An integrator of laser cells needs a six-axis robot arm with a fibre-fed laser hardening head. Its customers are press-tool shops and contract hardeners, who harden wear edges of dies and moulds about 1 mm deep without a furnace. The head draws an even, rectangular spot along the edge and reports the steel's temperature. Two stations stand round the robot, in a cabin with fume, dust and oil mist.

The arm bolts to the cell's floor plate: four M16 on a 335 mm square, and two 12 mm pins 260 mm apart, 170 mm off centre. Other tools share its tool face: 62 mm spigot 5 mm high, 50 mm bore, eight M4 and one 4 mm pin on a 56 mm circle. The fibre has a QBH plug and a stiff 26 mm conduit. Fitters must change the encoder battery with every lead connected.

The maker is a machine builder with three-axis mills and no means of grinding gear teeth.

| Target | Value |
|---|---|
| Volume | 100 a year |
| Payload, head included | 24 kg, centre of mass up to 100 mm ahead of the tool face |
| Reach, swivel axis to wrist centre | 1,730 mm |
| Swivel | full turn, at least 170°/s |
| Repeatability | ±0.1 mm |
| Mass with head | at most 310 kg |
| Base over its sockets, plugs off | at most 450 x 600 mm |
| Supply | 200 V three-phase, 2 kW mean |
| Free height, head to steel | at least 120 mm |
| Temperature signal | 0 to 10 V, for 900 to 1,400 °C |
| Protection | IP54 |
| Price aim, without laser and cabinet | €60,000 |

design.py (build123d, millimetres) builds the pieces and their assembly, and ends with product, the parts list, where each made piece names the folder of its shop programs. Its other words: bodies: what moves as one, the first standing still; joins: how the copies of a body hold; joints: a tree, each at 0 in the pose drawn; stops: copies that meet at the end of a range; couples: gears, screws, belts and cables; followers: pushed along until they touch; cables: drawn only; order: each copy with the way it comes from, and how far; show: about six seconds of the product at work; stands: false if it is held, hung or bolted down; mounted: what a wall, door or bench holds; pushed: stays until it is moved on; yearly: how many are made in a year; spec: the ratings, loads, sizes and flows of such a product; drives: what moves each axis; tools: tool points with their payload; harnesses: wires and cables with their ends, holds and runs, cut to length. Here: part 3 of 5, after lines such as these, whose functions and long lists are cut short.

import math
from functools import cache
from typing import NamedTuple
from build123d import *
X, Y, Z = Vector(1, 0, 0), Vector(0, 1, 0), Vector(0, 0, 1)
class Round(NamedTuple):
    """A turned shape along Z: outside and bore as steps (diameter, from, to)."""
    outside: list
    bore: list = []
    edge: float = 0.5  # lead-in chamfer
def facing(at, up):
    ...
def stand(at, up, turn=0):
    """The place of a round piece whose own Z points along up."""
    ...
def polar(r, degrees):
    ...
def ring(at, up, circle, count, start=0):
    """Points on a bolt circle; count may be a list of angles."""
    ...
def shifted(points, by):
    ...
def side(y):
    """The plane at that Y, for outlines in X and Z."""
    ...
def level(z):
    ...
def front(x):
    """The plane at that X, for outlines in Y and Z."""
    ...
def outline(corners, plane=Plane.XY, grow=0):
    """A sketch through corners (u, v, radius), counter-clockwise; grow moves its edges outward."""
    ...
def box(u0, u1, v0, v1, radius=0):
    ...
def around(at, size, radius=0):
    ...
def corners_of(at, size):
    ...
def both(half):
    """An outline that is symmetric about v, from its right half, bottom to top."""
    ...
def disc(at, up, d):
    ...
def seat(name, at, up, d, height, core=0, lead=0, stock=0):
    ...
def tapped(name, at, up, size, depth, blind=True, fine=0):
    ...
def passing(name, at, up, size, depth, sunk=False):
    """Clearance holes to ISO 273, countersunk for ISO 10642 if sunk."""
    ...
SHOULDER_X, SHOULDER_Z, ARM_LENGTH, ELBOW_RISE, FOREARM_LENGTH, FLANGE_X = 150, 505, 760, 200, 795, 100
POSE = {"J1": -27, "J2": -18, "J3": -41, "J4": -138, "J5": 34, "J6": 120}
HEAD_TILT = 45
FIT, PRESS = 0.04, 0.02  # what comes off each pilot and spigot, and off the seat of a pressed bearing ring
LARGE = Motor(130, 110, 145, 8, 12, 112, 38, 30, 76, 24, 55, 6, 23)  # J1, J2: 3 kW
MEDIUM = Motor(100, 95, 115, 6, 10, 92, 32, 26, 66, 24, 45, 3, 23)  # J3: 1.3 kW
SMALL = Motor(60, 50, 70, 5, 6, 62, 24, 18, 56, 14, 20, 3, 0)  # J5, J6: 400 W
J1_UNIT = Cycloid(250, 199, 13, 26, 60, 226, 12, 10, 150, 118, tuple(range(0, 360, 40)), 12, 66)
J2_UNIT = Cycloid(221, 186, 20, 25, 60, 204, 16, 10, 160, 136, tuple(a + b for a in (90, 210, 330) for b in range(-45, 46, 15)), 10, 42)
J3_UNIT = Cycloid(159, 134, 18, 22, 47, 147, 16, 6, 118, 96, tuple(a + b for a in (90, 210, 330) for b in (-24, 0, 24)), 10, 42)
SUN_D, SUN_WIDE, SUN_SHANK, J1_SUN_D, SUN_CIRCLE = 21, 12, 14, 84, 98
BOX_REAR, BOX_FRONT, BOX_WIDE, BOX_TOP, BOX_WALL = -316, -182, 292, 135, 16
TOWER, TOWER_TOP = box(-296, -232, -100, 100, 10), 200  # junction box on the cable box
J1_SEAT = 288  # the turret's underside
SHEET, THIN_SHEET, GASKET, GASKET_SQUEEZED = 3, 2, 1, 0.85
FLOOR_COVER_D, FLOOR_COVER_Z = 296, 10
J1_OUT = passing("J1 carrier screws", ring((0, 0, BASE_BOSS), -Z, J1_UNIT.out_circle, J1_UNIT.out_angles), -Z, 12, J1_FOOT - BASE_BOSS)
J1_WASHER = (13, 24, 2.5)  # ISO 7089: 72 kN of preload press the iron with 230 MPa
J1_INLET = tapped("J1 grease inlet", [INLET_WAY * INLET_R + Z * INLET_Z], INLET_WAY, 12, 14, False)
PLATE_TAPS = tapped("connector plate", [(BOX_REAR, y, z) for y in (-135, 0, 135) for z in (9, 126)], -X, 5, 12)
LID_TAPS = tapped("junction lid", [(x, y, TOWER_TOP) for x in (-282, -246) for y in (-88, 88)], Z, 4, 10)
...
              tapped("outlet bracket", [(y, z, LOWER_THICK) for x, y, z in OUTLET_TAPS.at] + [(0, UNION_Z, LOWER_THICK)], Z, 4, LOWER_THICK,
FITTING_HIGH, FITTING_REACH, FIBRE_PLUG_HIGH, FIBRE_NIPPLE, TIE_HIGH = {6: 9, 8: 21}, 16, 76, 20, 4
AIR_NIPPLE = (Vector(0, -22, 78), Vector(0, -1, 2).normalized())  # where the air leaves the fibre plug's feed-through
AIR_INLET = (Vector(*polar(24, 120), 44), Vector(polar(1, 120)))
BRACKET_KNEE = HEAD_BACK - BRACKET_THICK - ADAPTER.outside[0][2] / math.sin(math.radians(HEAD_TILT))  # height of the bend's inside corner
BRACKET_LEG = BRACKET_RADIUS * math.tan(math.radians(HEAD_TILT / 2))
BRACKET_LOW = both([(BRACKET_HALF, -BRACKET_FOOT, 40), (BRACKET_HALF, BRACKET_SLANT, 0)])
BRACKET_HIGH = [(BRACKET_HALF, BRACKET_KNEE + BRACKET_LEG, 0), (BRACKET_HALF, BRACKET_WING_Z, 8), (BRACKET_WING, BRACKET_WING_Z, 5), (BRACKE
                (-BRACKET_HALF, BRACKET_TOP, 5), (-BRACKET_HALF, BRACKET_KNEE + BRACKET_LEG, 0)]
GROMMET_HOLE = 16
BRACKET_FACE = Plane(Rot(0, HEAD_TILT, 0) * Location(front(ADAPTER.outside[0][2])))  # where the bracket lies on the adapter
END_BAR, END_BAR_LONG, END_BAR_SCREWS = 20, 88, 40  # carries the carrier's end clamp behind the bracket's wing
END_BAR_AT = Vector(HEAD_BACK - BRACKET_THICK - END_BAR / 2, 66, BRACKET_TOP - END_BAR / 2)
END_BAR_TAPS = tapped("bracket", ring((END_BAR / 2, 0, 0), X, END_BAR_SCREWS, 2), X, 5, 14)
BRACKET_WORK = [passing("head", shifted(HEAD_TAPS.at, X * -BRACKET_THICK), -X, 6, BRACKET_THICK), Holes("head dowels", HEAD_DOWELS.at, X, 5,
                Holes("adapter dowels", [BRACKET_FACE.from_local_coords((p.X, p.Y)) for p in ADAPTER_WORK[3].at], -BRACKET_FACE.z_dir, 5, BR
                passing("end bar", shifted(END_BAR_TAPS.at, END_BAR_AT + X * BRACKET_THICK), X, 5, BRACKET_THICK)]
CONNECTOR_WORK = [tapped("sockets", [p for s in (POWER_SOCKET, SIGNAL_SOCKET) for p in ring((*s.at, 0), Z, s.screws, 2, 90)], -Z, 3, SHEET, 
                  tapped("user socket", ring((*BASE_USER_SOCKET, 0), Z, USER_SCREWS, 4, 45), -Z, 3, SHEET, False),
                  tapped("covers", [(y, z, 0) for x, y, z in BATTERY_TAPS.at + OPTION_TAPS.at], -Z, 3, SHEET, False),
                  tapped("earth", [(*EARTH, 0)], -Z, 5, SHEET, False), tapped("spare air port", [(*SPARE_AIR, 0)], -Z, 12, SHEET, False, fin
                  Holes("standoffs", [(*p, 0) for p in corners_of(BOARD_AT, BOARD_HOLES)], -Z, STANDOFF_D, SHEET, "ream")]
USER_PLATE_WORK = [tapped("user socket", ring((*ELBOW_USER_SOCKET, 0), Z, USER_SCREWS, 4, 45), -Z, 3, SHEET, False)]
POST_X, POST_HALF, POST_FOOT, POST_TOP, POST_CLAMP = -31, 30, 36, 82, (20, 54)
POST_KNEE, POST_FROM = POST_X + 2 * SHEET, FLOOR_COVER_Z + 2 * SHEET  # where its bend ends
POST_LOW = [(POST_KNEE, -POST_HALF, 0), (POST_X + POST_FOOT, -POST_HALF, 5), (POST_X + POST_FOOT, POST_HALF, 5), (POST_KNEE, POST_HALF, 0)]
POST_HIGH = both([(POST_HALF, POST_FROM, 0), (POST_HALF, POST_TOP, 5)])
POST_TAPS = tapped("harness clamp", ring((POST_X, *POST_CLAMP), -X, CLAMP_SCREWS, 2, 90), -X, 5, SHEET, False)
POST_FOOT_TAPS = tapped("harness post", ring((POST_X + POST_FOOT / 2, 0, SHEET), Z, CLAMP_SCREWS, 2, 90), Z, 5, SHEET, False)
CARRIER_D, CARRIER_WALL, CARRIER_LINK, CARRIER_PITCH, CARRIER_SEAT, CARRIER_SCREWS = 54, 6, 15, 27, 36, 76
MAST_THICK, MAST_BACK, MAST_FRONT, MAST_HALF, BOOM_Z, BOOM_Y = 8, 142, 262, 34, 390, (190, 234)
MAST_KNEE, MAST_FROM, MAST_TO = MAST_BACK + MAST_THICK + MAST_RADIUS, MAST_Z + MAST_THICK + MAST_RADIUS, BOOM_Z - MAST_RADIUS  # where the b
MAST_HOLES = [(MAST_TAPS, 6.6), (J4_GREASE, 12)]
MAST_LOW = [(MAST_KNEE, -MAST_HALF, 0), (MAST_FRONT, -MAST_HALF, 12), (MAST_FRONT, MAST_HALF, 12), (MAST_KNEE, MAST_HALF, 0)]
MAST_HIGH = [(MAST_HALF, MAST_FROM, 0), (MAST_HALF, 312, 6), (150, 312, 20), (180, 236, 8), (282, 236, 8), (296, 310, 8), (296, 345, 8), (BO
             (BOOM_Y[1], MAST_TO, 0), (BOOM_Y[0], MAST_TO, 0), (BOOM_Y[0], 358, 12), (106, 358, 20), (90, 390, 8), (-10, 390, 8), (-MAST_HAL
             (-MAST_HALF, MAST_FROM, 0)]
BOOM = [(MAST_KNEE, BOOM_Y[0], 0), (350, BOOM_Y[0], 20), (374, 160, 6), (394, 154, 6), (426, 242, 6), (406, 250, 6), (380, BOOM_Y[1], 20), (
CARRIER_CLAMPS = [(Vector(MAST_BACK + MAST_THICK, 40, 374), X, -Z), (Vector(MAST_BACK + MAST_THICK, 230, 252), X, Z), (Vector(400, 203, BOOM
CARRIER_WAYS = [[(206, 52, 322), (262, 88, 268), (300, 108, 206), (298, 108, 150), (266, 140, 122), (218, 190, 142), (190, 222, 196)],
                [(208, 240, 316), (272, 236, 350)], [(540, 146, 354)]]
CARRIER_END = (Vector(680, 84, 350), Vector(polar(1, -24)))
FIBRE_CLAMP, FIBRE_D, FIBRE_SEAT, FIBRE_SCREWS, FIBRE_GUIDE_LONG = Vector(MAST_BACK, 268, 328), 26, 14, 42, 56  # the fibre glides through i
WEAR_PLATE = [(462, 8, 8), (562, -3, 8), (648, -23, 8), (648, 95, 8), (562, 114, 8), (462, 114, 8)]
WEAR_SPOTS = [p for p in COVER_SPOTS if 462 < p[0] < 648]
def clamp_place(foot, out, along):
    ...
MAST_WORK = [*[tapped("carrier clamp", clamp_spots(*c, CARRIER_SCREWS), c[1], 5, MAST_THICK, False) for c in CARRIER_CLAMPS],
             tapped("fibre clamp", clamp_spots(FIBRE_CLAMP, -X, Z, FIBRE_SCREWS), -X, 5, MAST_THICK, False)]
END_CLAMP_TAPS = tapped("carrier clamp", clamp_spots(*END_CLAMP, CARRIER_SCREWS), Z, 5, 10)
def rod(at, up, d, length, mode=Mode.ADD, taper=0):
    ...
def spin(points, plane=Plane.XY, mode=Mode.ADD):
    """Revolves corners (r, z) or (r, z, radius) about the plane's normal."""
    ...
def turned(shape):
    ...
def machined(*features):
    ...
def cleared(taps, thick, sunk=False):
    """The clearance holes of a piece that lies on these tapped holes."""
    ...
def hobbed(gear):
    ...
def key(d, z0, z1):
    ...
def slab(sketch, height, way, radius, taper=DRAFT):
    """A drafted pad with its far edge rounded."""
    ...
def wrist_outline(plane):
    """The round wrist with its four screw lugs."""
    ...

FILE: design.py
def make_j5_housing():
    with BuildPart() as housing:
        turned(J5_HOUSING)
    return housing.part


def make_j5_shaft():
    with BuildPart() as shaft:
        turned(J5_SHAFT)
        machined(*J5_SHAFT_FLATS, J5_SHAFT_TAPS)
    return shaft.part


def make_wrist_nose():
    with BuildPart() as nose:
        turned(NOSE)
        extrude(wrist_outline(Plane.XY), 26, mode=Mode.INTERSECT)
        machined(NOSE_HOLES, J6_CASE)
    return nose.part


def make_tool_flange():
    with BuildPart() as flange:
        turned(TOOL_FLANGE)
        machined(TOOL_TAPS, TOOL_PIN, J6_OUT)
    return flange.part


def make_ring_gear():
    with BuildPart() as gear:
        turned(RING_GEAR)
        hobbed(J6_WHEEL)
    return gear.part


def make_side_shaft():
    with BuildPart() as shaft:
        turned(SIDE_SHAFT)
        machined(SIDE_SHAFT_PIN)
        hobbed(J6_PINION)
    return shaft.part


def make_cross_shaft():
    with BuildPart() as shaft:
        turned(CROSS_SHAFT)
        machined(*CROSS_SHAFT_WORK)
    return shaft.part


def make_spacer():
    with BuildPart() as spacer:
        turned(SPACER)
    return spacer.part


def make_trunnion():
    with BuildPart() as trunnion:
        turned(TRUNNION)
        machined(TRUNNION_NOTCH, TRUNNION_HOLES)
    return trunnion.part


def make_head_adapter():
    with BuildPart() as adapter:
        turned(ADAPTER)
        machined(*ADAPTER_WORK)
    return adapter.part


def make_pyrometer_tube():
    with BuildPart() as tube:
        turned(PYRO_TUBE)
        machined(PYRO_TUBE_TAPS)
    return tube.part


def make_nozzle():
    with BuildPart() as nozzle:
        turned(NOZZLE)
        machined(NOZZLE_HOLES, PURGE_FACE, PURGE_TAP)
    return nozzle.part


# ---------------------------------------------------------------- milled pieces
def make_head_housing():
    with BuildPart() as housing:
        extrude(outline(HEAD_SIDE, front(HEAD_BACK)), HEAD_FRONT - HEAD_BACK)
        machined(*HEAD_WORK)
    return housing.part


def make_optic_mount():
    with BuildPart() as mount:
        extrude(outline(MOUNT_SIDE), MOUNT_THICK / 2, both=True)
        machined(*MOUNT_WORK)
    return mount.part


def make_harness_guard():
    with BuildPart() as guard:
        add(slab(outline(GUARD), GUARD_HIGH, Z, GUARD_EDGE, 0))
        machined(*GUARD_WORK)
    return guard.part


def make_jet_bar():
    with BuildPart() as bar:
        Box(JET_DEEP, 2 * JET_HALF, JET_HIGH)
        machined(*JET_BAR_WORK)
    return bar.part

def make_carrier_end_bar():
    with BuildPart() as bar:
        Box(END_BAR, END_BAR_LONG, END_BAR)
        machined(END_BAR_TAPS, END_CLAMP_TAPS)
    return bar.part


def make_stop_lever():
    with BuildPart() as lever:
        extrude(outline(STOP_LEVER), STOP_THICK)
        machined(STOP_EYE)
    return lever.part


# ---------------------------------------------------------------- sheet pieces
def pierced(spots, d, plane=Plane.XY, thick=10):
    with BuildSketch(plane) as holes:
        with Locations(*[tuple(p)[:2] for p in spots]):
            Circle(d / 2)
    extrude(holes.sketch, thick, mode=Mode.SUBTRACT)


def pierced_for(taps, plane):
    """Clearance holes in a sheet that lies in that plane over these tapped holes."""
    pierced([plane.to_local_coords(Vector(p)) for p in taps.at], cleared(taps, 0).d)


def windows(*outlines):
    for corners in outlines:
        extrude(outline(corners), 10, mode=Mode.SUBTRACT)


def slit(at, degrees, wide):
    """Opens a hole to the sheet's edge, so that a finished harness is laid in from the side."""
    with BuildSketch(Pos(*at) * Rot(0, 0, degrees)) as gap:
        Rectangle(40, wide, align=(Align.MIN, Align.CENTER))
    extrude(gap.sketch, 10, mode=Mode.SUBTRACT)


def make_connector_plate():
    with BuildPart() as plate:
        extrude(outline(CONNECTOR_PLATE), SHEET)
        windows(BATTERY_WINDOW, OPTION_WINDOW, *[around(s.at, (SOCKET_WIDE, s.long), 3) for s in (POWER_SOCKET, SIGNAL_SOCKET)])
        pierced([BASE_USER_SOCKET], USER_SOCKET_D)
        pierced([BASE_AIR], AIR_PORT_D)
        pierced_for(PLATE_TAPS, front(0))
        machined(*CONNECTOR_WORK)
    return plate.part


def make_plate_gasket():
    with BuildPart() as gasket:
        extrude(outline(CONNECTOR_PLATE), GASKET)
        windows(BOX_MOUTH)
        pierced_for(PLATE_TAPS, front(0))
    return gasket.part


def make_battery_cover():
    with BuildPart() as cover:
        extrude(outline(BATTERY_COVER), THIN_SHEET)
        pierced_for(BATTERY_TAPS, front(0))
    return cover.part


def make_option_cover():
    with BuildPart() as cover:
        extrude(outline(OPTION_COVER), THIN_SHEET)
        pierced_for(OPTION_TAPS, front(0))
    return cover.part


def make_junction_lid():
    with BuildPart() as lid:
        extrude(outline(TOWER, grow=-2), THIN_SHEET)
        pierced_for(LID_TAPS, Plane.XY)
    return lid.part


def make_floor_cover():
    with BuildPart() as cover:
        rod((0, 0, 0), Z, FLOOR_COVER_D, SHEET)
        pierced_for(FLOOR_TAPS, Plane.XY)
        machined(POST_FOOT_TAPS)
    return cover.part


def make_harness_post():
    with BuildPart() as post:
        extrude(outline(POST_LOW, level(FLOOR_COVER_Z)), SHEET)
        revolve(outline(box(-POST_HALF, POST_HALF, FLOOR_COVER_Z, FLOOR_COVER_Z + SHEET), front(POST_KNEE)), Axis((POST_KNEE, 0, POST_FROM), Y), 90)
        extrude(outline(POST_HIGH, front(POST_X)), SHEET)
        pierced(POST_FOOT_TAPS.at, cleared(POST_FOOT_TAPS, 0).d, level(FLOOR_COVER_Z))
        machined(POST_TAPS)
    return post.part


def make_user_plate():
    with BuildPart() as plate:
        extrude(outline(USER_PLATE), SHEET)
        pierced([ELBOW_USER_SOCKET], USER_SOCKET_D)
        pierced([ELBOW_AIR], AIR_PORT_D)
        pierced([ELBOW_GROMMET], GROMMET_HOLE)
        slit(ELBOW_GROMMET, 132, WRIST_BUNDLE_D + 1)
        pierced_for(USER_TAPS, side(0))
        machined(*USER_PLATE_WORK)
    return plate.part


def make_side_cover():
    with BuildPart() as cover:
        extrude(outline(FOREARM_SIDE, grow=-SIDE_INSET), COVER_THICK)
        pierced_for(COVER_TAPS[1], side(0))
    return cover.part


def make_side_gasket():
    with BuildPart() as gasket:
        extrude(outline(FOREARM_SIDE, grow=-SIDE_INSET), GASKET)
        extrude(outline(FOREARM_SIDE, grow=-SIDE_INSET - RIM), GASKET, mode=Mode.SUBTRACT)
        pierced_for(COVER_TAPS[1], side(0))
    return gasket.part


def make_motor_plate():
    with BuildPart() as plate:
        extrude(outline(MOTOR_PLATE), PLATE_THICK)
        windows(*[around(at, (7.5, 4.5), 2.25) for at in PLATE_SPOTS])  # slots to tension the belt
        machined(*MOTOR_PLATE_WORK)
    return plate.part


def make_zero_plate():
    with BuildPart() as plate:
        extrude(outline(around((0, 0), ZERO_PLATE, 1)), THIN_SHEET)
        slit((0, 2), 90, 2)
    return plate.part


def make_bearing_keeper():
    with BuildPart() as keeper:
        extrude(outline(KEEPER), THIN_SHEET)
        pierced(ring((0, 0, 0), Z, KEEPER_SCREWS, 2, 90), 4.5)
    return keeper.part


def make_cable_insert():
    with BuildPart() as insert:
        rod((0, 0, 0), Z, INSERT_D, INSERT_THICK)
        for y, z, d in J4_WAYS.values():
            pierced([(y, z)], d)
            slit((y, z), 180 * (y < 0), 0.4)
    return insert.part


def make_tube_plug():
    with BuildPart() as plug:
        rod((0, 0, 0), Z, TUBE_PLUG_D, TUBE_PLUG_THICK)
        for x, y, d in TUBE_WAYS.values():
            pierced([(x, y)], d)
            slit((x, y), math.copysign(90, y), 0.4)
    return plug.part


def make_gland_plate():
    flat, holes = LINER_WORK
    with BuildPart() as plate:
        rod((0, 0, 0), Z, J4_LINER.outside[0][0], THIN_SHEET)
        extrude(flat.floor, THIN_SHEET, mode=Mode.SUBTRACT)
        pierced([(0, 0)], CLEAR_BORE)
        pierced(holes.at, holes.d)
    return plate.part


def make_wear_plate():
    with BuildPart() as plate:
        extrude(outline(WEAR_PLATE), THIN_SHEET)
        pierced(WEAR_SPOTS, 4.5)
    return plate.part


def make_upper_cover():
    with BuildPart() as cover:
        extrude(outline(UPPER_COVER), SHEET)
        pierced_for(UPPER_TAPS, front(0))
        machined(*UPPER_WORK)
    return cover.part


def make_lower_cover():
    with BuildPart() as cover:
        extrude(outline(LOWER_COVER), LOWER_THICK)
        pierced_for(LOWER_TAPS, front(0))
        machined(*LOWER_WORK, REBATE)
    return cover.part


def make_pyrometer_cover():
    with BuildPart() as cover:
        extrude(outline(around((0, 0), (62, 64), 5)), THIN_SHEET)
        pierced_for(PYRO_TAPS, facing((BEAM_X, 0, PYRO_Z), -Y))
        pierced(corners_of((0, 0), PYRO_HOLES), STANDOFF_D)
    return cover.part


def make_lens_retainer():
    with BuildPart() as retainer:
        extrude(outline(around((0, 0), (RETAINER_SQUARE, RETAINER_SQUARE), 5)), THIN_SHEET)
        pierced([(0, 0)], LENS_D - 2 * LENS_LAND)
        pierced_for(RETAINER_TAPS, Plane.XY)
    return retainer.part


def make_outlet_bracket():
    with BuildPart() as bracket:
        extrude(outline(OUTLET), OUTLET_THICK)
        windows(*OUTLET_WINDOWS)
        pierced_for(OUTLET_TAPS, front(0))
        pierced([(y, JET_Z) for x, y, z in JET_TAPS.at] + [(0, UNION_Z), (-36, -82)], 4.5)
        machined(SHIELD_TAPS)
    return bracket.part


def make_head_bracket():
    back, start = HEAD_BACK - BRACKET_THICK, BRACKET_KNEE + BRACKET_LEG
    with BuildPart() as bracket:
        extrude(outline(BRACKET_HIGH, front(back)), BRACKET_THICK)
        revolve(outline(box(back, HEAD_BACK, -BRACKET_HALF, BRACKET_HALF), level(start)), Axis((back - BRACKET_RADIUS, 0, start), Y), HEAD_TILT)
        extrude(outline(BRACKET_LOW, BRACKET_FACE), BRACKET_THICK)
        pierced(ADAPTER_WORK[2].at, 6.6, BRACKET_FACE)
        pierced([(0, 0)], GROMMET_HOLE, BRACKET_FACE)
        machined(*BRACKET_WORK)
    return bracket.part


def make_carrier_mast():
    with BuildPart() as mast:
        extrude(outline(MAST_LOW, level(MAST_Z)), MAST_THICK)
        revolve(outline(box(-MAST_HALF, MAST_HALF, MAST_Z, MAST_Z + MAST_THICK), front(MAST_KNEE)), Axis((MAST_KNEE, 0, MAST_FROM), Y), 90)
        extrude(outline(MAST_HIGH, front(MAST_BACK)), MAST_THICK)
        revolve(outline(box(*BOOM_Y, BOOM_Z, BOOM_Z + MAST_THICK), front(MAST_KNEE)), Axis((MAST_KNEE, 0, MAST_TO), -Y), 90)
        extrude(outline(BOOM, level(BOOM_Z)), MAST_THICK)
        for holes, d in MAST_HOLES:
            pierced(holes.at, d, level(MAST_Z), MAST_THICK)
        machined(*MAST_WORK)
    return mast.part


# ---------------------------------------------------------------- printed pieces
def make_harness_clamp():
    """A saddle that presses a bundle along Y onto the face under it."""
    d, half, spots = HARNESS_D, CLAMP_SCREWS / 2 + 7, ring((0, 0, 0), Z, CLAMP_SCREWS, 2)
    with BuildPart() as clamp:
        extrude(outline(both([(half, 0, 0), (half, d + 6, 12)]), side(0)), CLAMP_LONG / 2, both=True)
        extrude(outline(both([(d / 2, 0, 0), (d / 2, d, d / 2)]), side(0)), CLAMP_LONG / 2, both=True, mode=Mode.SUBTRACT)
        pierced(spots, 5.5, thick=CLAMP_SEAT)
        pierced(spots, 9.5, level(CLAMP_SEAT), CLAMP_HIGH)
    return clamp.part


def make_fibre_clamp():
    """A loose saddle along Y, with a trumpet at each end that keeps the fibre from kinking."""
    half, spots, r, end = FIBRE_SCREWS / 2 + 7, ring((0, 0, 0), Z, FIBRE_SCREWS, 2), FIBRE_D / 2 + 0.5, FIBRE_GUIDE_LONG / 2
    with BuildSketch(level(FIBRE_SEAT)) as trumpet:
        with BuildLine():
            flank = ThreePointArc((r + 4, -end), (r, 0), (r + 4, end))
            Polyline(flank @ 1, (0, end), (0, -end), flank @ 0)
        make_face()
    with BuildPart() as clamp:
        extrude(outline(both([(half, 0, 0), (half, FIBRE_SEAT + r + 8, 16)]), side(0)), end, both=True)
        revolve(trumpet.sketch, Axis((0, 0, FIBRE_SEAT), -Y), 180, mode=Mode.SUBTRACT)
        for flank in (trumpet.sketch, Rot(0, 0, 180) * trumpet.sketch):
            extrude(flank, FIBRE_SEAT, dir=-Z, mode=Mode.SUBTRACT)
        pierced(spots, 5.5, thick=CLAMP_SEAT)
        pierced(spots, 9.5, level(CLAMP_SEAT), CLAMP_HIGH)
    return clamp.part


def cable_dome(keep):
    """One side of the dome on the elbow; it is parted along the snout that grips the harness. It lies on z = 0."""
    plane = side(COVER_Y)
    snout, way = plane.to_local_coords(SNOUT_AT), side(0).to_local_coords(SNOUT_WAY)
    spots, rim = [plane.to_local_coords(Vector(p)) for p in DOME_TAPS.at], outline(SIDE_BOX).wire()
    with BuildPart() as room:
        add(slab(outline(SIDE_BOX, grow=-DOME_WALL), DOME_HIGH - DOME_WALL, Z, DOME_ROUND - DOME_WALL))
        pierced(spots, 14, thick=DOME_HIGH)
    with BuildPart() as cover:
        add(slab(outline(SIDE_BOX), DOME_HIGH, Z, DOME_ROUND))
        add(room.part, mode=Mode.SUBTRACT)
        rod(snout, way, SLEEVE_D + 9, SNOUT_LONG)
        rod(snout - way * 8, way, SLEEVE_D, SNOUT_LONG + 8, Mode.SUBTRACT)
        rod(plane.to_local_coords(Vector(DOME_EXIT)), X, GROMMET_HOLE, 10, Mode.SUBTRACT)
        windows(around(DOME_EXIT[::2], (12, WRIST_BUNDLE_D)))
        pierced(spots, 4.5)
        pierced(spots, DOME_WELL, level(DOME_RIM), DOME_HIGH)
        for spot in spots:  # each screw's well opens outward through the rounded edge, so that its wall ends blunt
            outward = rim.closest_points(spot)[0] - spot
            extrude(outline(box(0, DOME_WELL, -DOME_WELL / 2, DOME_WELL / 2), Plane(spot + Z * (DOME_HIGH - DOME_ROUND), outward, Z)), DOME_ROUND, mode=Mode.SUBTRACT)
        split(bisect_by=Plane(snout, z_dir=way.cross(Z)), keep=keep)
    return cover.part


def make_cable_cover():
    return cable_dome(Keep.TOP)


def make_snout_cap():
    return cable_dome(Keep.BOTTOM)


def make_battery_board():
    with BuildPart() as board:
        extrude(outline(around((0, 0), BOARD_SIZE)), BOARD_THICK)
        pierced(corners_of((0, 0), BOARD_HOLES), 3.2)
        pierced([(CELL_HOLDER[0] + s * 23.24, CELL_HOLDER[1] + s * 6) for s in (-1, 1)], 2.64)  # for the cell holder, Keystone 2460
    return board.part


def make_pyrometer_board():
    with BuildPart() as board:
        extrude(outline(around((0, 0), PYRO_SIZE)), BOARD_THICK)
        pierced(corners_of((0, 0), PYRO_HOLES) + corners_of((0, 0), PYRO_TUBE_SCREWS), 3.2)
    return board.part


# ---------------------------------------------------------------- bought units
def motor_section(motor, z, grow=0):
    """The square frame with its corners hollowed for the screws."""
    with BuildSketch(level(z)) as section:
        RectangleRounded(motor.square + 2 * grow, motor.square + 2 * grow, motor.square / 8)
        with PolarLocations(motor.circle / 2 + 20 - motor.screw * 1.1, 4, 45):
            RectangleRounded(40, motor.screw * 3.2, motor.screw, mode=Mode.SUBTRACT)
    return section.sketch


def make_stator(motor):
    with BuildPart() as stator:
        extrude(outline(around((0, 0), (motor.square, motor.square), motor.square / 12)), -motor.flange)
        turned(Round([(motor.pilot - FIT, -1, motor.spigot)]))
        extrude(motor_section(motor, 0, -1.5), -motor.stator)
        with Locations((0, 0, -motor.stator / 2 - 2)):
            with PolarLocations(motor.square / 2 - 2, 4):
                with GridLocations(0, motor.square / 7, 1, 4):
                    Box(4, motor.square / 14, motor.stator - 4)  # cooling ribs
        machined(passing("screws", ring((0, 0, 0), Z, motor.circle, 4, 45), Z, motor.screw, motor.flange))
        rod((0, 0, -motor.flange - 4), -Z, motor.square / 2 + 1, motor.stator, Mode.SUBTRACT)
        rod((0, 0, motor.spigot), -Z, motor.shaft + 4.1, motor.stator, Mode.SUBTRACT)
    return stator.part


def shaft_end(motor):
    return tapped("shaft end", [(0, 0, motor.reach)], Z, 8 if motor.shaft > 20 else 5, 20 if motor.shaft > 20 else 12, False)


def make_rotor(motor):
    with BuildPart() as rotor:
        turned(Round([(motor.shaft / 2, 6 - motor.length, 6 - motor.stator), (motor.square / 2, 6 - motor.stator, -motor.flange - 4.1),
                      (motor.shaft + 4, -motor.flange - 4.1, motor.spigot + 1), (motor.shaft, motor.spigot + 1, motor.reach)]))
        key(motor.shaft, motor.spigot + 3, motor.reach - 2)
        machined(shaft_end(motor))
    return rotor.part


def motor_sockets(motor):
    """Mouth and way out of the power socket and of the encoder socket."""
    if not motor.plug:
        return (Vector(0, 12, -motor.length), -Z), (Vector(0, -12, -motor.length), -Z)
    return (Vector(motor.square / 2 + 20, 0, -motor.stator - motor.brake / 2), X), (Vector(motor.cap / 2 + 16, 0, motor.encoder / 2 - motor.length), X)


def make_brake(motor):
    with BuildPart() as brake:
        extrude(motor_section(motor, -motor.stator), -motor.brake)
        back = -motor.stator - motor.brake
        spin([(motor.square / 2 - 1, back), (motor.square, back), (motor.square, back + motor.square / 2)], mode=Mode.SUBTRACT)
        rod((0, 0, 0), -Z, motor.shaft / 2 + 0.1, motor.length, Mode.SUBTRACT)
        mouth, out = motor_sockets(motor)[0]
        if out == X:
            extrude(outline(around((0, mouth.Z), (motor.plug + 17, motor.brake), 4), front(motor.square / 2 - 4)), 12)
            rod(mouth, -X, motor.plug, 14)
    return brake.part


def make_encoder(motor):
    with BuildPart() as encoder:
        spin([(0, -motor.length), (motor.cap / 2 - 2, -motor.length, motor.cap / 12), (motor.cap / 2, motor.encoder - motor.length), (0, motor.encoder - motor.length)])
        rod((0, 0, 0), -Z, motor.shaft / 2 + 0.1, motor.length - 5.9, Mode.SUBTRACT)
        mouth, out = motor_sockets(motor)[1]
        if out == X:
            extrude(outline(around((0, mouth.Z), (26, motor.encoder - 4), 3), front(motor.cap / 2 - 10)), 16)
            rod(mouth, -X, 12, 12)
    return encoder.part


def make_unit_part(shape, *holes):
    """Case, output or wave generator of a hollow strain wave unit; its teeth, bearings and seals aren't drawn."""
    with BuildPart() as part:
        turned(shape)
        machined(*holes)
    return part.part


def make_j4_reducer_case():
    return make_unit_part(J4_UNIT_CASE, passing("screws", [(y, z - ELBOW_RISE, J4_RIM) for x, y, z in J4_CASE.at], Z, J4_CASE.d, J4_RIM))


def make_j6_reducer_case():
    return make_unit_part(J6_UNIT_CASE, J6_CASE_HOLES, *[seat("counterbore", at, -Z, 6, 4) for at in J6_CASE_HOLES.at])


def make_cycloid_case(unit):
    with BuildPart() as case:
        turned(Round([(unit.pilot - 2 * FIT, -unit.sunk, -7.4), (unit.pilot - 3.2, -7.4, -4.6), (unit.pilot - 2 * FIT, -4.6, 0), (unit.rim, 0, unit.flange), (unit.pilot, unit.flange, unit.height - 6)],
                     [(unit.output + 0.1, -unit.sunk, unit.height - 6)], 1))
        machined(passing("case screws", ring((0, 0, unit.flange), Z, unit.circle, unit.count), Z, unit.screw, unit.flange))
    return case.part


def output_taps(unit):
    return tapped("output screws", ring((0, 0, unit.height), Z, unit.out_circle, unit.out_angles), Z, unit.out_screw, 21, False)


def make_cycloid_carrier(unit, sun_d, planet_r, z):
    """The output, with the three crankshaft gears round the sun in a pocket from z; their teeth aren't drawn."""
    planet_d = 2 * planet_r - sun_d - 0.4
    with BuildPart() as carrier:
        turned(Round([(unit.output - FIT, 2 - unit.sunk, unit.height)], [(unit.bore, 2 - unit.sunk, unit.height)], 1))
        rod((0, 0, z - 1), Z, sun_d + 0.2, SUN_WIDE + 3, Mode.SUBTRACT)
        for at in ring((0, 0, z), Z, 2 * planet_r, 3, 30):
            rod(at - Z, Z, planet_d + 1.5, SUN_WIDE + 3, Mode.SUBTRACT)
            rod(at - Z, Z, planet_d / 3, SUN_WIDE + 3)
            rod(at, Z, planet_d, SUN_WIDE - 3)
        machined(output_taps(unit))
    return carrier.part


def make_sun_pinion(length):
    """The reducer's input pinion; its keyed shank enters the input shaft below z = 0."""
    with BuildPart() as sun:
        turned(Round([(24, -SUN_SHANK, 0), (34, 0, 4), (SUN_D, 4, length)], [(9, -SUN_SHANK, length - 8), (14, length - 8, length)]))
        key(24, 1 - SUN_SHANK, 0)
    return sun.part


SUN_TAPS = tapped("centre gear", ring((0, 0, 0), Z, SUN_CIRCLE, 6), Z, 5, 7, False)


def make_sun_sleeve():
    with BuildPart() as sun:
        turned(Round([(J1_SUN_D, -22, -7), (112, -7, 0), (78 - PRESS - FIT, 0, 3)], [(70, -22, -2), (74, -2, 3)], 0.3))
        machined(SUN_TAPS)
    return sun.part


WAVE_TAPS = tapped("cheek screws", ring((0, 0, J5_EAR_Y - J5_PAD), Z, 56, 8), Z, 5, 11, False)
GENERATOR_TAP = tapped("shaft screw", [(0, 0, 14)], Z, 4, 9.9, False)


def make_wave_case():
    with BuildPart() as case:
        turned(Round([(60 - FIT, -2, 0), (90, 0, 16)]))
        rod((0, 0, 4), Z, 70.1, 12, Mode.SUBTRACT)
        machined(passing("screws", ring((0, 0, 16), Z, 81, 8, 22.5), Z, 4, 16))
    return case.part


def make_wave_output():
    with BuildPart() as output:
        turned(Round([(70, 4.1, J5_EAR_Y - J5_PAD)], [(46.1, 4.1, 18), (J5_PILOT, 18, J5_EAR_Y - J5_PAD)]))
        machined(WAVE_TAPS)
    return output.part


def make_wave_generator():
    with BuildPart() as generator:
        turned(Round([(46, 4.1, 17.9), (J5_SEAL[0], 17.9, 22), (13, 22, 23)], [], 0.6))
        rod((0, 0, 21), Z, 10, 5, Mode.SUBTRACT)
        extrude(disc((0, 0, 14), Z, 10) & outline(around((0, 0), (12, J5_SOCKET + FIT)), level(14)), 8, dir=Z, mode=Mode.SUBTRACT)
        machined(GENERATOR_TAP)
    return generator.part


def make_mitre_gear():
    """A straight mitre gear with spherical involute teeth; the apex of its cones is the origin."""
    pitch, cone = math.pi / 4, MITRE_MODULE * MITRE_TEETH / math.sqrt(2)
    base, rise = math.asin(math.sin(pitch) * math.cos(math.radians(20))), MITRE_MODULE / cone
    involute = lambda a: math.acos(min(math.cos(a) / math.cos(base), 1)) / math.sin(base) - math.acos(min(math.tan(base) / math.tan(a), 1))
    half = lambda a: math.degrees(math.pi / 2 / MITRE_TEETH - 0.003 + involute(pitch) - involute(max(a, base)))
    flank = [pitch - 1.25 * rise, base, pitch, pitch + rise / 2, pitch + rise]
    tooth = [(a, -half(a)) for a in flank] + [(a, half(a)) for a in reversed(flank)]
    heel = cone * math.sqrt(2)
    with BuildPart() as gear:
        for z in (MITRE_NOSE - 1, 14):
            with BuildSketch(level(z)):
                Polygon(*[polar(z * math.tan(a), turn + 360 * k / MITRE_TEETH) for k in range(MITRE_TEETH) for a, turn in tooth], align=None)
        loft(ruled=True)
        spin([(0, MITRE_NOSE), (heel - MITRE_NOSE, MITRE_NOSE), (heel - MITRE_HEEL, MITRE_HEEL), (0, MITRE_HEEL)], mode=Mode.INTERSECT)
        turned(Round([(15, 12, MITRE_BACK - 1), (12.8, MITRE_BACK - 1, MITRE_BACK)], [], 0.1))
        rod((0, 0, 0), Z, 8, MITRE_BACK, Mode.SUBTRACT)
        rod((-8, 0, MITRE_PIN), X, 3, 16, Mode.SUBTRACT)
    return gear.part


def make_belt(motor_x, teeth):
    """An HTD 5M belt from the wrist's axis to its motor; its teeth aren't drawn."""
    far = Vector(motor_x - FOREARM_LENGTH, WRIST_MOTOR_Z)
    heading = math.degrees(math.atan2(far.Y, far.X))
    near_r, far_r = pulley_d(teeth) / 2, pulley_d(MOTOR_TEETH) / 2
    wrap = math.degrees(math.acos((near_r - far_r) / far.length))
    with BuildPart() as belt:
        with BuildSketch():
            for grow, mode in ((BELT_THICK, Mode.ADD), (0, Mode.SUBTRACT)):
                with BuildLine():
                    a = ThreePointArc(*[polar(near_r + grow, heading + t) for t in (wrap, 180, -wrap)])
                    b = ThreePointArc(*[far + polar(far_r + grow, heading + t) for t in (wrap, 0, -wrap)])
                    Line(a @ 0, b @ 0)
                    Line(a @ 1, b @ 1)
                make_face(mode=mode)
        extrude(amount=BELT_WIDE, dir=Z)
    return belt.part


def make_ring(bore, outside, wide):
    with BuildPart() as plain:
        turned(Round([(outside, 0, wide)], [(bore, 0, wide)], 0.2))
    return plain.part


def make_circlip():
    """DIN 471 60 x 2, as it sits in its groove: 5.8 wide at the back, 7.4 over the lugs."""
    with BuildPart() as circlip:
        with BuildSketch():
            Circle(28.5 + 7.4)
            Rectangle(40, 20, align=(Align.MIN, Align.CENTER), mode=Mode.INTERSECT)
            with Locations((-1.4, 0)):
                Circle(28.5 + 5.8 - 1.4)
            Circle(28.5, mode=Mode.SUBTRACT)
        extrude(amount=2)
        windows(box(0, 40, -3, 3))
        pierced([(31.7, y) for y in (-6.5, 6.5)], 2.5)
    return circlip.part


def make_bearing(bore, outside, wide):
    """Inner and outer ring."""
    race = bore + 0.32 * (outside - bore)
    return make_ring(bore, race, wide), make_ring(race + 0.1, outside, wide)


def make_large_bearing(bore, outside, wide):
    race = bore + 0.7 * (outside - bore)
    return make_ring(bore, race, wide), make_ring(race + 0.1, outside, wide)


def make_lip_seal(bore, outside, wide):
    r, big, wall = bore / 2, outside / 2, min(wide / 5, 1)
    with BuildPart() as seal:
        spin([(r + wall, 0), (big, 0), (big, wide), (big - 1.2 * wall, wide), (big - 1.2 * wall, 1.5 * wall), (r + 2 * wall, 1.5 * wall), (r + 1.5 * wall, wide - wall), (r, wide - wall), (r, wide - 2 * wall)])
    return seal.part


def make_o_ring(bore, cord=2):
    with BuildPart() as seal:
        Torus((bore + cord) / 2, cord / 2)
    return seal.part


def hexagon(z0, z1, flats, mode=Mode.ADD):
    with BuildSketch(level(z0)) as section:
        RegularPolygon(flats / 2, 6, major_radius=False)
    extrude(section.sketch, z1 - z0, mode=mode)

@cache
def make_screw(name):
    """Screw (ISO 4762), Button (ISO 7380), Sunk (ISO 10642) or Set (ISO 4026), by its name."""
    kind, (d, length) = name.split()[0], map(int, name.split(" M")[1].split("x"))
    r, tip = d / 2, min(0.12 * d, 0.6)
    cap, flats = {3: (5.5, 2.5), 4: (7, 3), 5: (8.5, 4), 6: (10, 5), 8: (13, 6), 10: (16, 8), 12: (18, 10)}[d]
    head, flats = {"Screw": ([(r, 0), (cap / 2, 0), (cap / 2, 0.9 * d), (cap / 2 - 0.09 * d, d)], flats),
                   "Button": ([(r, 0), (0.95 * d, 0), (0.95 * d, 0.08 * d), (0.86 * d, 0.22 * d), (0.39 * d, 0.55 * d)], 0.625 * d),
                   "Sunk": ([(r, -0.62 * d), (1.12 * d, 0)], 0.625 * d), "Set": ([(r, 0)], r)}[kind]
    top = head[-1][1]
    with BuildPart() as screw:
        spin([(0, -length), (r - tip, -length), (r, tip - length), *head, (0, top)])
        hexagon(top, top - 0.45 * d, flats, Mode.SUBTRACT)
    return screw.part


def make_stop_pivot():
    with BuildPart() as pivot:
        turned(Round([(STOP_PIVOT + PRESS, STOP_THICK + STOP_PLAY - STOP_PIVOT_LONG, STOP_THICK + STOP_PLAY)], [], 1))
        machined(PIVOT_TAP)
    return pivot.part


def make_pin(d, length):
    with BuildPart() as pin:
        turned(Round([(d, 0, length)], [], d / 10))
    return pin.part


def make_diamond_pin(d, length):
    """A round shank, ground m6 to be pressed into a reamed hole, and a head that is relieved to two lands on X."""
    waist = DIAMOND_LAND / 2 + d / 2 * math.tan(math.radians(DIAMOND_FLANK))
    head = outline([(d / 2, -DIAMOND_LAND / 2, 0), (d / 2, DIAMOND_LAND / 2, 0), (0, waist, 0), (-d / 2, DIAMOND_LAND / 2, 0), (-d / 2, -DIAMOND_LAND / 2, 0), (0, -waist, 0)], level(length / 2))
    with BuildPart() as pin:
        turned(Round([(d + PRESS / 2, 0, length / 2), (d - FIT, length / 2, length)], [], d / 10))
        extrude(disc((0, 0, length / 2), Z, 2 * d) - head, length / 2, dir=Z, mode=Mode.SUBTRACT)
    return pin.part


def make_nut(d=12, flats=18, high=6):
    with BuildPart() as nut:
        hexagon(0, high, flats)
        rod((0, 0, 0), Z, d, high, Mode.SUBTRACT)
    return nut.part


def make_grommet(bore):
    with BuildPart() as grommet:
        turned(Round([(GROMMET_HOLE, -9, 0), (GROMMET_HOLE + 5, 0, 3)], [(bore, -9, 3)], 0.8))
    return grommet.part


def make_thermal_switch():
    with BuildPart() as switch:
        extrude(outline(around((0, 0), (7, 16), 1)), 4)
    return switch.part


def make_buffer(d, high, stud):
    with BuildPart() as buffer:
        spin([(0, -10), (stud / 2, -10), (stud / 2, 0), (d / 2, 0), (d / 2 - 1, high, 3), (0, high)])
    return buffer.part


def make_main_socket(size):
    half = size.long / 2
    with BuildPart() as socket:
        extrude(outline([(0, -half - 18, 7), (19, -half, 8), (19, half, 8), (0, half + 18, 7), (-19, half, 8), (-19, -half, 8)]), 4)
        extrude(outline(around((0, 0), (SOCKET_WIDE + 6, size.long + 4), 6)), 22)
        rod((-21, 0, 14), X, 6, 42)  # pivots of the locking lever
        extrude(outline(around((0, 0), (SOCKET_WIDE, size.long), 3), grow=-0.3), 22, mode=Mode.SUBTRACT)
        pierced(ring((0, 0, 0), Z, size.screws, 2, 90), 3.4, thick=4)
    return socket.part


def make_crimp_insert(size):
    spots = [place.position for place in GridLocations(*CONTACT_PITCH, CONTACT_ROWS, size.contacts)]
    with BuildPart() as insert:
        extrude(outline(around((0, 0), (SOCKET_WIDE, size.long), 3), level(-SOCKET_DEEP), -0.3), SOCKET_DEEP + 10)
        pierced(spots, CONTACT_ROOM, level(-SOCKET_DEEP), 6)
        with Locations(*shifted(spots, Z * 14)):
            Cylinder(1.25, 8)  # pins
    return insert.part


def make_blanking_plug():
    with BuildPart() as plug:
        hexagon(0, 5, 17)
        turned(Round([(12, -7, 1)]))
    return plug.part


def make_user_socket():
    with BuildPart() as socket:
        extrude(outline(around((0, 0), (33, 33), 4)), 3)
        turned(Round([(USER_SOCKET_D - 0.5, -SOCKET_DEEP, 0), (26, 0, 18)]))
        spin([(8, 8), (10.5, 8), (10.5, 18), (8, 18)], mode=Mode.SUBTRACT)
        pierced(ring((0, 0, 0), Z, USER_SCREWS, 4, 45), 3.4, thick=3)
    return socket.part


def make_air_port():
    """Bulkhead union: 3/8 inch pipe thread outside, with a push-in adapter."""
    with BuildPart() as port:
        hexagon(0, 14, 22)
        turned(Round([(12, -SOCKET_DEEP, 0), (15, 0, 22)]))
        rod((0, 0, -SOCKET_DEEP), Z, 5, 40, Mode.SUBTRACT)
    return port.part


def make_head_socket():
    with BuildPart() as socket:
        hexagon(0, 5, 19)
        turned(Round([(10, -14, -10), (HEAD_SOCKETS.d, -10, 1), (12, 1, 16)]))
    return socket.part


def make_elbow_fitting(thread):
    """Push-in elbow: the hose leaves along +X."""
    with BuildPart() as fitting:
        hexagon(0, 4, 12)
        turned(Round([(thread, -6, 0), (12, 0, FITTING_HIGH[thread] + 7)], [], 0.6))
        rod((0, 0, FITTING_HIGH[thread]), X, 11.5, FITTING_REACH)
        rod((0, 0, -6), Z, 3.5, FITTING_HIGH[thread] + 8, Mode.SUBTRACT)
        rod((0, 0, FITTING_HIGH[thread]), X, 3, FITTING_REACH, Mode.SUBTRACT)
    return fitting.part


def make_air_union():
    with BuildPart() as union:
        extrude(outline(both([(16, -16, 2), (16, -4, 4), (6, 8, 4), (6, 20, 2)])), 9)
        pierced([(0, 0)], 4.5)
        pierced([(0, 0)], 7.5, level(UNION_SEAT))
    return union.part


def make_air_valve():
    with BuildPart() as valve:
        turned(Round([(6, -5, 0), (11, 0, 30)], [(3, -5, 30)]))
        extrude(outline(around((0, 17), (26, 16), 4), front(-5)), 12)
        for y in (-6, 6):
            rod((7, y, 17), X, 11, 9)  # needle and lock knob
        rod((0, 0, 0), Z, 3, 30, Mode.SUBTRACT)
    return valve.part


def make_purge_banjo():
    with BuildPart() as banjo:
        turned(Round([(6, -5, 0), (11, 0, 3), (24, 3, 14)]))
        rod((0, 0, -5), Z, 3, BANJO_MOUTH.Z + 7, Mode.SUBTRACT)
        rod(BANJO_MOUTH, X, 2.5, -BANJO_MOUTH.X, Mode.SUBTRACT)
    return banjo.part


def make_breather():
    with BuildPart() as breather:
        hexagon(0, 5, 14)
        spin([(0, -9), (5, -9), (5, 0), (6.5, 0), (6.5, 34), (13, 34, 2), (13, 62, 10), (0, 62)])
    return breather.part


def make_tie_mount():
    with BuildPart() as mount:
        extrude(outline(around((0, 0), (13, 13), 2)), 1)
        extrude(outline(around((0, 0), (5, 11), 1)), TIE_HIGH)
        extrude(outline(around((0, 0), (5, 5)), level(1)), 1.6, mode=Mode.SUBTRACT)
    return mount.part


def make_tie_anchor():
    with BuildPart() as anchor:
        add(make_tie_mount())
        rod((0, 0, 0), -Z, 4, 6)
    return anchor.part


def make_optic(thick, crown=0, d=LENS_D, land=0):
    """A disc; a lens has a crown inside a flat land."""
    with BuildPart() as optic:
        rod((0, 0, 0), Z, d, thick)
        if crown:
            with BuildSketch(Plane.XZ):
                with BuildLine():
                    Polyline((0, thick + crown), (0, thick), (d / 2 - land, thick))
                    TangentArc((0, thick + crown), (d / 2 - land, thick), tangent=(1, 0))
                make_face()
            revolve(axis=Axis.Z)
    return optic.part


def make_lens_array():
    with BuildPart() as array:
        add(make_optic(LENS_THICK))
        pierced(CLOCK_HOLE.at, CLOCK_PIN[0] + 0.1)
    return array.part


def make_fibre_socket():
    with BuildPart() as socket:
        turned(FIBRE_SOCKET)
        machined(*FIBRE_SOCKET_WORK)
        floor = BAYONET_Z - BAYONET_PIN / 2 - 0.2
        rod((0, 0, floor), Z, BAYONET_SPAN + 1, BAYONET_PIN + 0.2, Mode.SUBTRACT)
        with BuildSketch(level(floor)):
            Rectangle(BAYONET_SPAN + 0.5, BAYONET_PIN + 0.4, rotation=BAYONET_TURN)  # the pins' way in
        extrude(amount=FIBRE_SOCKET.outside[-1][2] - floor, mode=Mode.SUBTRACT)
    return socket.part


def make_fibre_plug():
    with BuildPart() as plug:
        turned(Round([(18 - FIT, -38, 0), (24, 0, 30), (20, 30, 62), (26, 62, FIBRE_PLUG_HIGH)], [], 1))
        rod((-BAYONET_SPAN / 2, 0, BAYONET_Z - FIBRE_SOCKET.outside[-1][2]), X, BAYONET_PIN, BAYONET_SPAN)
        rod((0, -FIBRE_NIPPLE, 14), Y, 9, 2 * FIBRE_NIPPLE)  # water in and out
        rod(*AIR_NIPPLE, 7, -38)
        rod(*AIR_INLET, 7, -24)
    return plug.part


def make_carrier_clamp(bore=CARRIER_D):
    with BuildPart() as clamp:
        extrude(outline(around((0, 0), (CARRIER_SCREWS + 12, CARRIER_LINK), 3)), 8)
        rod((0, -CARRIER_LINK / 2, CARRIER_SEAT), Y, CARRIER_D + 11, CARRIER_LINK)
        rod((0, -CARRIER_LINK / 2, CARRIER_SEAT), Y, bore, CARRIER_LINK, Mode.SUBTRACT)
        pierced(ring((0, 0, 0), Z, CARRIER_SCREWS, 2), 5.5)
    return clamp.part


def link_places(points, start, end):
    """Middle and direction of each link of a stretch of carrier."""
    way = Edge.make_spline([Vector(p) for p in points], [start, end], scale=False)
    count = round(way.length / CARRIER_PITCH)
    return [(way @ (k / count), way % (k / count)) for k in range(count + 1)]


@cache
def carrier_links():
    stops = [(foot + out * CARRIER_SEAT, along) for foot, out, along in CARRIER_CLAMPS] + [CARRIER_END]
    return stops[:1] + [link for (a, ta), (b, tb), way in zip(stops, stops[1:], CARRIER_WAYS) for link in link_places([a, *way, b], ta, tb)[1:]]


def make_carrier(links):
    """A three-dimensional cable carrier as it lies: rings, tied to each other by three webs. Its first link is at the origin."""
    r, across, last, solids = CARRIER_D / 2, Y, None, []
    with BuildPart() as link:
        spin(box(r - CARRIER_WALL, r, -CARRIER_LINK / 2, CARRIER_LINK / 2, 1.5))
    with BuildPart() as carrier:
        for at, along in links:
            across = (across - along * across.dot(along)).normalized()
            plane = Plane(at - links[0][0], across, along)
            solids.append(link.part.moved(Location(plane)))
            for angle in (0, 120, 240) * bool(last):
                a, b = (p.from_local_coords((*polar(r - CARRIER_WALL / 2, angle), s * (CARRIER_LINK / 2 - 3))) for p, s in ((last, 1), (plane, -1)))
                solids.append(Solid.make_cylinder(1.1, (b - a).length, Plane(a, z_dir=b - a)))
            last = plane
        add(solids)
    return carrier.part


# ---------------------------------------------------------------- where the links stand
BASE = Rot(0, 0, -90)
TURRET = BASE * Rot(0, 0, POSE["J1"])
ARM = TURRET * Pos(SHOULDER_X, 0, SHOULDER_Z) * Rot(0, POSE["J2"], 0)
ELBOW = ARM * Pos(0, 0, ARM_LENGTH) * Rot(0, -POSE["J3"], 0)
FOREARM = ELBOW * Pos(0, 0, ELBOW_RISE) * Rot(POSE["J4"], 0, 0)
WRIST = FOREARM * Pos(FOREARM_LENGTH, 0, 0) * Rot(0, -POSE["J5"], 0)
FLANGE = WRIST * Pos(FLANGE_X, 0, 0) * Rot(POSE["J6"], 0, 0)
HEAD = FLANGE * Rot(0, -HEAD_TILT, 0)


def meshing(wheel, pinion, toward):
    """How far a pinion is turned that meshes with a wheel, seen from which it lies at the angle toward."""
    return toward + 180 + 180 / pinion.teeth + toward * wheel.teeth / pinion.teeth


J1_DRIVE = TURRET * stand((*J1_MOTOR, J1_PAD), -Z, 180)
J1_ROTOR = TURRET * stand((*J1_MOTOR, J1_PAD), -Z, -meshing(J1_WHEEL, J1_PINION, J1_MOTOR_ANGLE))
J1_PINION_AT = J1_ROTOR * stand((0, 0, J1_PAD - J1_PINION_Z), -Z)
J1_REDUCER = stand((0, 0, J1_SEAT), -Z)
STOP_AT = BASE * Location(Plane((STOP_X, 0, STOP_Z), -Y, -X))
J1_GEAR = TURRET * Pos(0, 0, J1_WHEEL_Z)
J2_DRIVE = TURRET * stand((SHOULDER_X, J2_PAD, SHOULDER_Z), -Y, J2_MOTOR_TURN - 90)
J2_REDUCER = TURRET * stand((SHOULDER_X, J2_SEAT, SHOULDER_Z), -Y)
J2_SUN, J2_SUN_LONG = J2_DRIVE * Pos(0, 0, LARGE.spigot + 1 + INPUT_LONG), J2_PAD - J2_FACE - LARGE.spigot - 3 - INPUT_LONG
J3_DRIVE = ELBOW * stand((0, J3_PAD, 0), -Y, 90)
J3_REDUCER = ELBOW * stand((0, J3_SEAT, 0), -Y)
J3_SUN, J3_SUN_LONG = J3_DRIVE * Pos(0, 0, MEDIUM.spigot + 1 + INPUT_LONG), J3_PAD - J3_FACE - MEDIUM.spigot - 3 - INPUT_LONG
J4_DRIVE = ELBOW * stand((BARREL_REAR - J4_PLATE_THICK, J4_OFFSET, ELBOW_RISE), X)
J4_ROTOR = J4_DRIVE * Rot(0, 0, meshing(J4_WHEEL, J4_PINION, 0))
J5_DRIVE = FOREARM * stand((J5_MOTOR_X, -PLATE_Y, WRIST_MOTOR_Z), -Y)
J5_REDUCER = stand((FOREARM_LENGTH, J5_EAR_Y, 0), -Y)
J5_WHEEL = FOREARM * stand((FOREARM_LENGTH, -BELT_Y, 0), -Y)
J6_DRIVE = FOREARM * stand((J6_MOTOR_X, PLATE_Y, WRIST_MOTOR_Z), Y)
J6_REDUCER = WRIST * stand((J6_UNIT_X, 0, 0), X)
ON_SHAFT = Pos(0, 0, BELT_Y - PLATE_Y)
CROSS = WRIST * stand((0, SIDE_SHAFT_Y, 0), Y, -meshing(J6_WHEEL, J6_PINION, 0) + 180 / MITRE_TEETH)
SIDE = WRIST * stand((0, SIDE_SHAFT_Y, 0), X, meshing(J6_WHEEL, J6_PINION, 0))
J6_WHEEL_AT = CROSS * Pos(0, 0, BELT_Y - SIDE_SHAFT_Y)
TRUNNION_AT = WRIST * stand((0, J6_EAR_Y, 0), Y)
TOOL = FLANGE * stand((0, 0, 0), X)
PLATE_AT = BASE * Location(front(PLATE_X))
BATTERY_AT = PLATE_AT * Pos(*BOARD_AT, LONG_STANDOFF)
FLOOR_AT = BASE * Pos(0, 0, FLOOR_COVER_Z - SHEET)
# earth points: a ring terminal between the screw's head and a serrated washer, on bare metal
EARTHS = {"earth": PLATE_AT * Pos(*EARTH, SHEET), "base earth": BASE * Pos(BOX_EARTH) * Rot(0, 0, 90), "arm earth": ARM * stand(ARM_EARTH.at[0], -Y, 180)}
USER_AT = ELBOW * Location(side(ELBOW_OUT + SHEET))
PYRO_AT = HEAD * stand((BEAM_X, 62 + THIN_SHEET, PYRO_Z), -Y)
PYRO_TUBE_AT = PYRO_AT * Pos(0, 0, STANDOFF + BOARD_THICK)
END_BAR_PLACE = HEAD * Pos(END_BAR_AT)
FIBRE_AT = HEAD * Pos(BEAM_X, 0, HEAD_TOP)
FIBRE_PLUG_AT = FIBRE_AT * Pos(0, 0, FIBRE_SOCKET.outside[-1][2])
NOZZLE_AT = HEAD * stand((BEAM_X, 0, HEAD_BOTTOM), -Z)
OUTLET_AT = HEAD * Location(front(OUTLET_X))
JET_AT = HEAD * Pos(JET_X, 0, JET_Z)
MOUNT_AT = {name: HEAD * Pos(BEAM_X, 0, z) * Rot(tilt, 0, 0) for name, (z, tilt) in MOUNTS.items()}
IN_MOUNT = Pos(0, 0, MOUNT_THICK / 2 - LENS_SEAT)
ARRAY_MOUNTS = [MOUNT_AT[f"Homogeniser {k}"] for k in (1, 2)]
WATER_FITTINGS = [HEAD * Location(Plane(port.at[0], Z, port.up)) for port in WATER_PORTS]
AIR_FITTINGS = [*[JET_AT * Location(Plane((GALLERY_X, s * JET_HALF, 0), Vector(1, 0, 4), Y * s)) for s in (-1, 1)], NOZZLE_AT * Location(Plane(PURGE_TAP.at[0], Z, X))]
VALVE_AT, BANJO_AT = JET_AT * Pos(VALVE_X, 0, JET_HIGH / 2), JET_AT * stand((VALVE_X, 0, -JET_HIGH / 2), -Z)
UNION_AT = OUTLET_AT * Pos(0, UNION_Z, OUTLET_THICK)
SWITCH_AT = HEAD * clamp_place((100, 46, 96), -Y, -Z)
HEAD_GROMMET_AT = TOOL * Pos(0, 0, ADAPTER.outside[0][2] + BRACKET_THICK)
# saddles, screwed anchors after their body, and stuck mounts (for light lines at rest) after their body and piece:
# link, middle of the foot, way out of the face, way along the bundle
CLAMPS = [(BASE, Vector(POST_X, *POST_CLAMP), -X, Y), (TURRET, Vector(*TURRET_CLAMP, TURRET_CLAMP_Z), Z, -Y)]
TIE_MOUNTS = [("flange", "Head bracket", HEAD, Vector(HEAD_BACK, 92, 172), X, Z), ("flange", "Upper cover", HEAD, Vector(HEAD_FRONT + SHEET, 38, 132), X, Vector(0, -2, -1).normalized()),
              ("flange", "Lower cover", HEAD, Vector(OUTLET_X, -4, -12), X, -Z), ("flange", "Head housing", HEAD, Vector(100, -58, 120), -Y, -Z),
              ("flange", "Head housing", HEAD, Vector(100, 58, 120), Y, -Z), ("flange", "Lower cover", HEAD, Vector(OUTLET_X, 12, -44), X, -Z),
              ("base", "Base", BASE, Vector(-225, 10, BOX_TOP - BOX_WALL - 1), -Z, -Y), ("flange", "Head housing", HEAD, Vector(136, 46, 58), -Y, -Z)]
TIE_ANCHORS = [("base", BASE, BOX_ANCHOR, Z, X), ("turret", TURRET, Vector(ANCHOR_TAP.at[0]), Z, Y), ("turret", TURRET, PEDESTAL_TAP.at[0], PEDESTAL_TAP.up, -X),
               *[("elbow", ELBOW, tap.at[0], tap.up, -X) for tap in LOBE_TAPS], ("forearm", FOREARM, FORK_ANCHOR, -Y, X), ("wrist", WRIST, Vector(EAR_TAP.at[0]), -Y, X)]


def along_j4(link, x):
    return (ELBOW * Pos(0, 0, ELBOW_RISE) if link is ELBOW else link) * stand((x, 0, 0), X)


def into(frame, holes, under=0):
    """Places of screws at these holes, with so much metal under their heads."""
    return [frame * stand(Vector(p) + holes.up * under, holes.up) for p in holes.at]


def motor_screws(drive):
    return [drive * stand(p, -Z) for p in ring((0, 0, -SMALL.flange), Z, SMALL.circle, 4, 45)]


def cover_screws(s, spots, under):
    return into(FOREARM, COVER_TAPS[s]._replace(at=[(x, s * FOREARM_HALF, z) for x, z in spots]), GASKET_SQUEEZED + COVER_THICK + under)


# Drive screws are grade 12.9, and every screw takes thread locker. Plugs, motor flanges, reducer cases and outputs,
# the wrist's nose and the covers that have no gasket are bedded in face sealant
FASTENINGS = {
    "J1 carrier": ("Screw M12x50", into(BASE, J1_OUT, J1_WASHER[2])),
    "stop pivot": ("Screw M8x12", into(STOP_AT, PIVOT_TAP, 3)),
    "J1 case": ("Screw M10x40", into(TURRET, J1_CASE, J1_UNIT.flange)),
    "J1 sun": ("Sunk screw M5x30", into(J1_GEAR, CENTRE_HOLES)),
    "J1 pinion": ("Screw M8x30", [J1_PINION_AT * stand((0, 0, 9), -Z)]),
    "J1 motor": ("Screw M8x25", into(TURRET, J1_MOTOR_TAPS, LARGE.flange)),
    "J1 grease inlet": ("Set screw M12x10", into(BASE, J1_INLET, -2)),
    "J1 grease": ("Set screw M10x10", into(TURRET, J1_GREASE)),
    "J2 case": ("Screw M10x40", into(TURRET, J2_CASE, J2_UNIT.flange)),
    "J2 sun": ("Screw M8x55", [J2_SUN * Pos(0, 0, J2_SUN_LONG - 8)]),
    "J2 motor": ("Screw M8x25", into(TURRET, J2_MOTOR_TAPS, LARGE.flange)),
    "J2 output": ("Screw M10x50", into(ARM, J2_OUT)),
    "J2 grease": ("Set screw M10x10", into(TURRET, J2_GREASE)),
    "arm grease": ("Set screw M10x10", into(ARM, ARM_GREASE[0]) + into(ARM, ARM_GREASE[1])),
    "J3 case": ("Screw M6x35", into(ELBOW, J3_CASE, J3_UNIT.flange)),
    "J3 sun": ("Screw M8x100", [J3_SUN * Pos(0, 0, J3_SUN_LONG - 8)]),
    "J3 motor": ("Screw M6x20", into(ELBOW, J3_MOTOR_TAPS, MEDIUM.flange)),
    "J3 output": ("Screw M10x40", into(ARM, J3_OUT)),
    "J3 grease": ("Set screw M10x10", into(ELBOW, J3_GREASE)),
    "J4 grease": ("Set screw M10x10", into(ELBOW, J4_GREASE)),
    **{f"tooling plug {k}": ("Set screw M12x10", into(ELBOW, plug)) for k, plug in enumerate(TOOLING_PLUGS, 1)},
    "J4 shaft": ("Screw M4x12", into(along_j4(ELBOW, BARREL_FRONT), J4_IN_TAPS, J4_SHAFT_HOLES.depth)),
    "J4 case": ("Screw M5x25", into(ELBOW, J4_CASE, J4_RIM)),
    "J4 output": ("Screw M6x30", [FOREARM * stand(at + X * ROOT_WALL, X) for at in J4_OUT.at]),
    "J4 pinion": ("Screw M5x12", [J4_ROTOR * Pos(0, 0, J4_PINION.start + 2)]),
    "J4 motor": ("Screw M5x20", motor_screws(J4_DRIVE)),
    "J4 liner": ("Screw M4x16", into(ELBOW, LINER_TAPS, LINER_FLANGE + THIN_SHEET)),
    "J5 case": ("Screw M4x25", into(WRIST, J5_CASE, 16)),
    "J5 output": ("Sunk screw M5x16", into(FOREARM, J5_OUT)),
    "J5 shaft": ("Screw M4x40", [J5_WHEEL * Pos(0, 0, J5_SHAFT.bore[1][1])]),
    "J5 pulley": ("Sunk screw M3x6", into(J5_WHEEL, PULLEY_HOLES)),
    "J5 keepers": ("Button screw M4x6", into(FOREARM, KEEPER_TAPS)),
    "J5 motor": ("Screw M5x12", motor_screws(J5_DRIVE)),
    "J5 set": ("Set screw M3x6", into(J5_DRIVE * ON_SHAFT, PULLEY_SET_SCREW)),
    "J5 plate": ("Button screw M4x16", into(FOREARM, MOTOR_PLATE_TAPS[-1], PLATE_THICK)),
    "J6 motor": ("Screw M5x12", motor_screws(J6_DRIVE)),
    "J6 set": ("Set screw M3x6", into(J6_DRIVE * ON_SHAFT, PULLEY_SET_SCREW)),
    "J6 plate": ("Button screw M4x16", into(FOREARM, MOTOR_PLATE_TAPS[1], PLATE_THICK)),
    "J6 pulley": ("Sunk screw M3x6", into(J6_WHEEL_AT, PULLEY_HOLES)),
    "trunnion": ("Sunk screw M4x20", into(TRUNNION_AT, TRUNNION_HOLES)),
    "side keeper": ("Button screw M4x8", into(WRIST, SIDE_KEEPERS, THIN_SHEET)),
    "J6 case": ("Screw M3x20", into(J6_REDUCER, J6_CASE_HOLES)),
    "J6 output": ("Sunk screw M4x12", into(TOOL, J6_OUT)),
    **{f"wrist grease {k}": ("Set screw M6x6", into(WRIST, port, -0.5)) for k, port in enumerate(WRIST_GREASE, 1)},
    "nose": ("Screw M5x25", into(WRIST, NOSE_TAPS, NOSE_HOLES.depth)),
    **{f"fork {k}": ("Button screw M6x8", into(FOREARM, tap)) for k, tap in enumerate(FORK_TAPS, 1)},
    "right cover": ("Button screw M4x12", cover_screws(-1, [p for p in COVER_SPOTS if p not in WEAR_SPOTS], 0)),
    "wear plate": ("Button screw M4x12", cover_screws(-1, WEAR_SPOTS, THIN_SHEET)),
    "left cover": ("Button screw M4x12", cover_screws(1, COVER_SPOTS, 0)),
    "connector plate": ("Screw M5x12", into(BASE, PLATE_TAPS, SHEET + GASKET_SQUEEZED)),
    "sockets": ("Screw M3x8", into(PLATE_AT, CONNECTOR_WORK[0], 4)),
    "base user socket": ("Screw M3x6", into(PLATE_AT, CONNECTOR_WORK[1], 3)),
    "battery cover": ("Screw M3x6", into(BASE, BATTERY_TAPS, THIN_SHEET)),
    "option cover": ("Screw M3x6", into(BASE, OPTION_TAPS, THIN_SHEET)),
    "battery board": ("Screw M3x6", [BATTERY_AT * Pos(*p, BOARD_THICK) for p in corners_of((0, 0), BOARD_HOLES)]),
    **{name: ("Screw M5x10", [place * Pos(0, 0, 2)]) for name, place in EARTHS.items()},
    "junction lid": ("Screw M4x10", into(BASE, LID_TAPS, THIN_SHEET)),

    "floor cover": ("Screw M5x10", into(BASE, FLOOR_TAPS, SHEET)),
    "harness post": ("Screw M5x10", into(FLOOR_AT, POST_FOOT_TAPS, SHEET)),
    "post clamp": ("Screw M5x16", into(BASE, POST_TAPS, CLAMP_SEAT)),
    "turret clamp": ("Screw M5x20", into(TURRET, TURRET_CLAMP_TAPS, CLAMP_SEAT)),
    "guards": ("Screw M5x20", into(ARM, GUARD_TAPS, CLAMP_SEAT)),
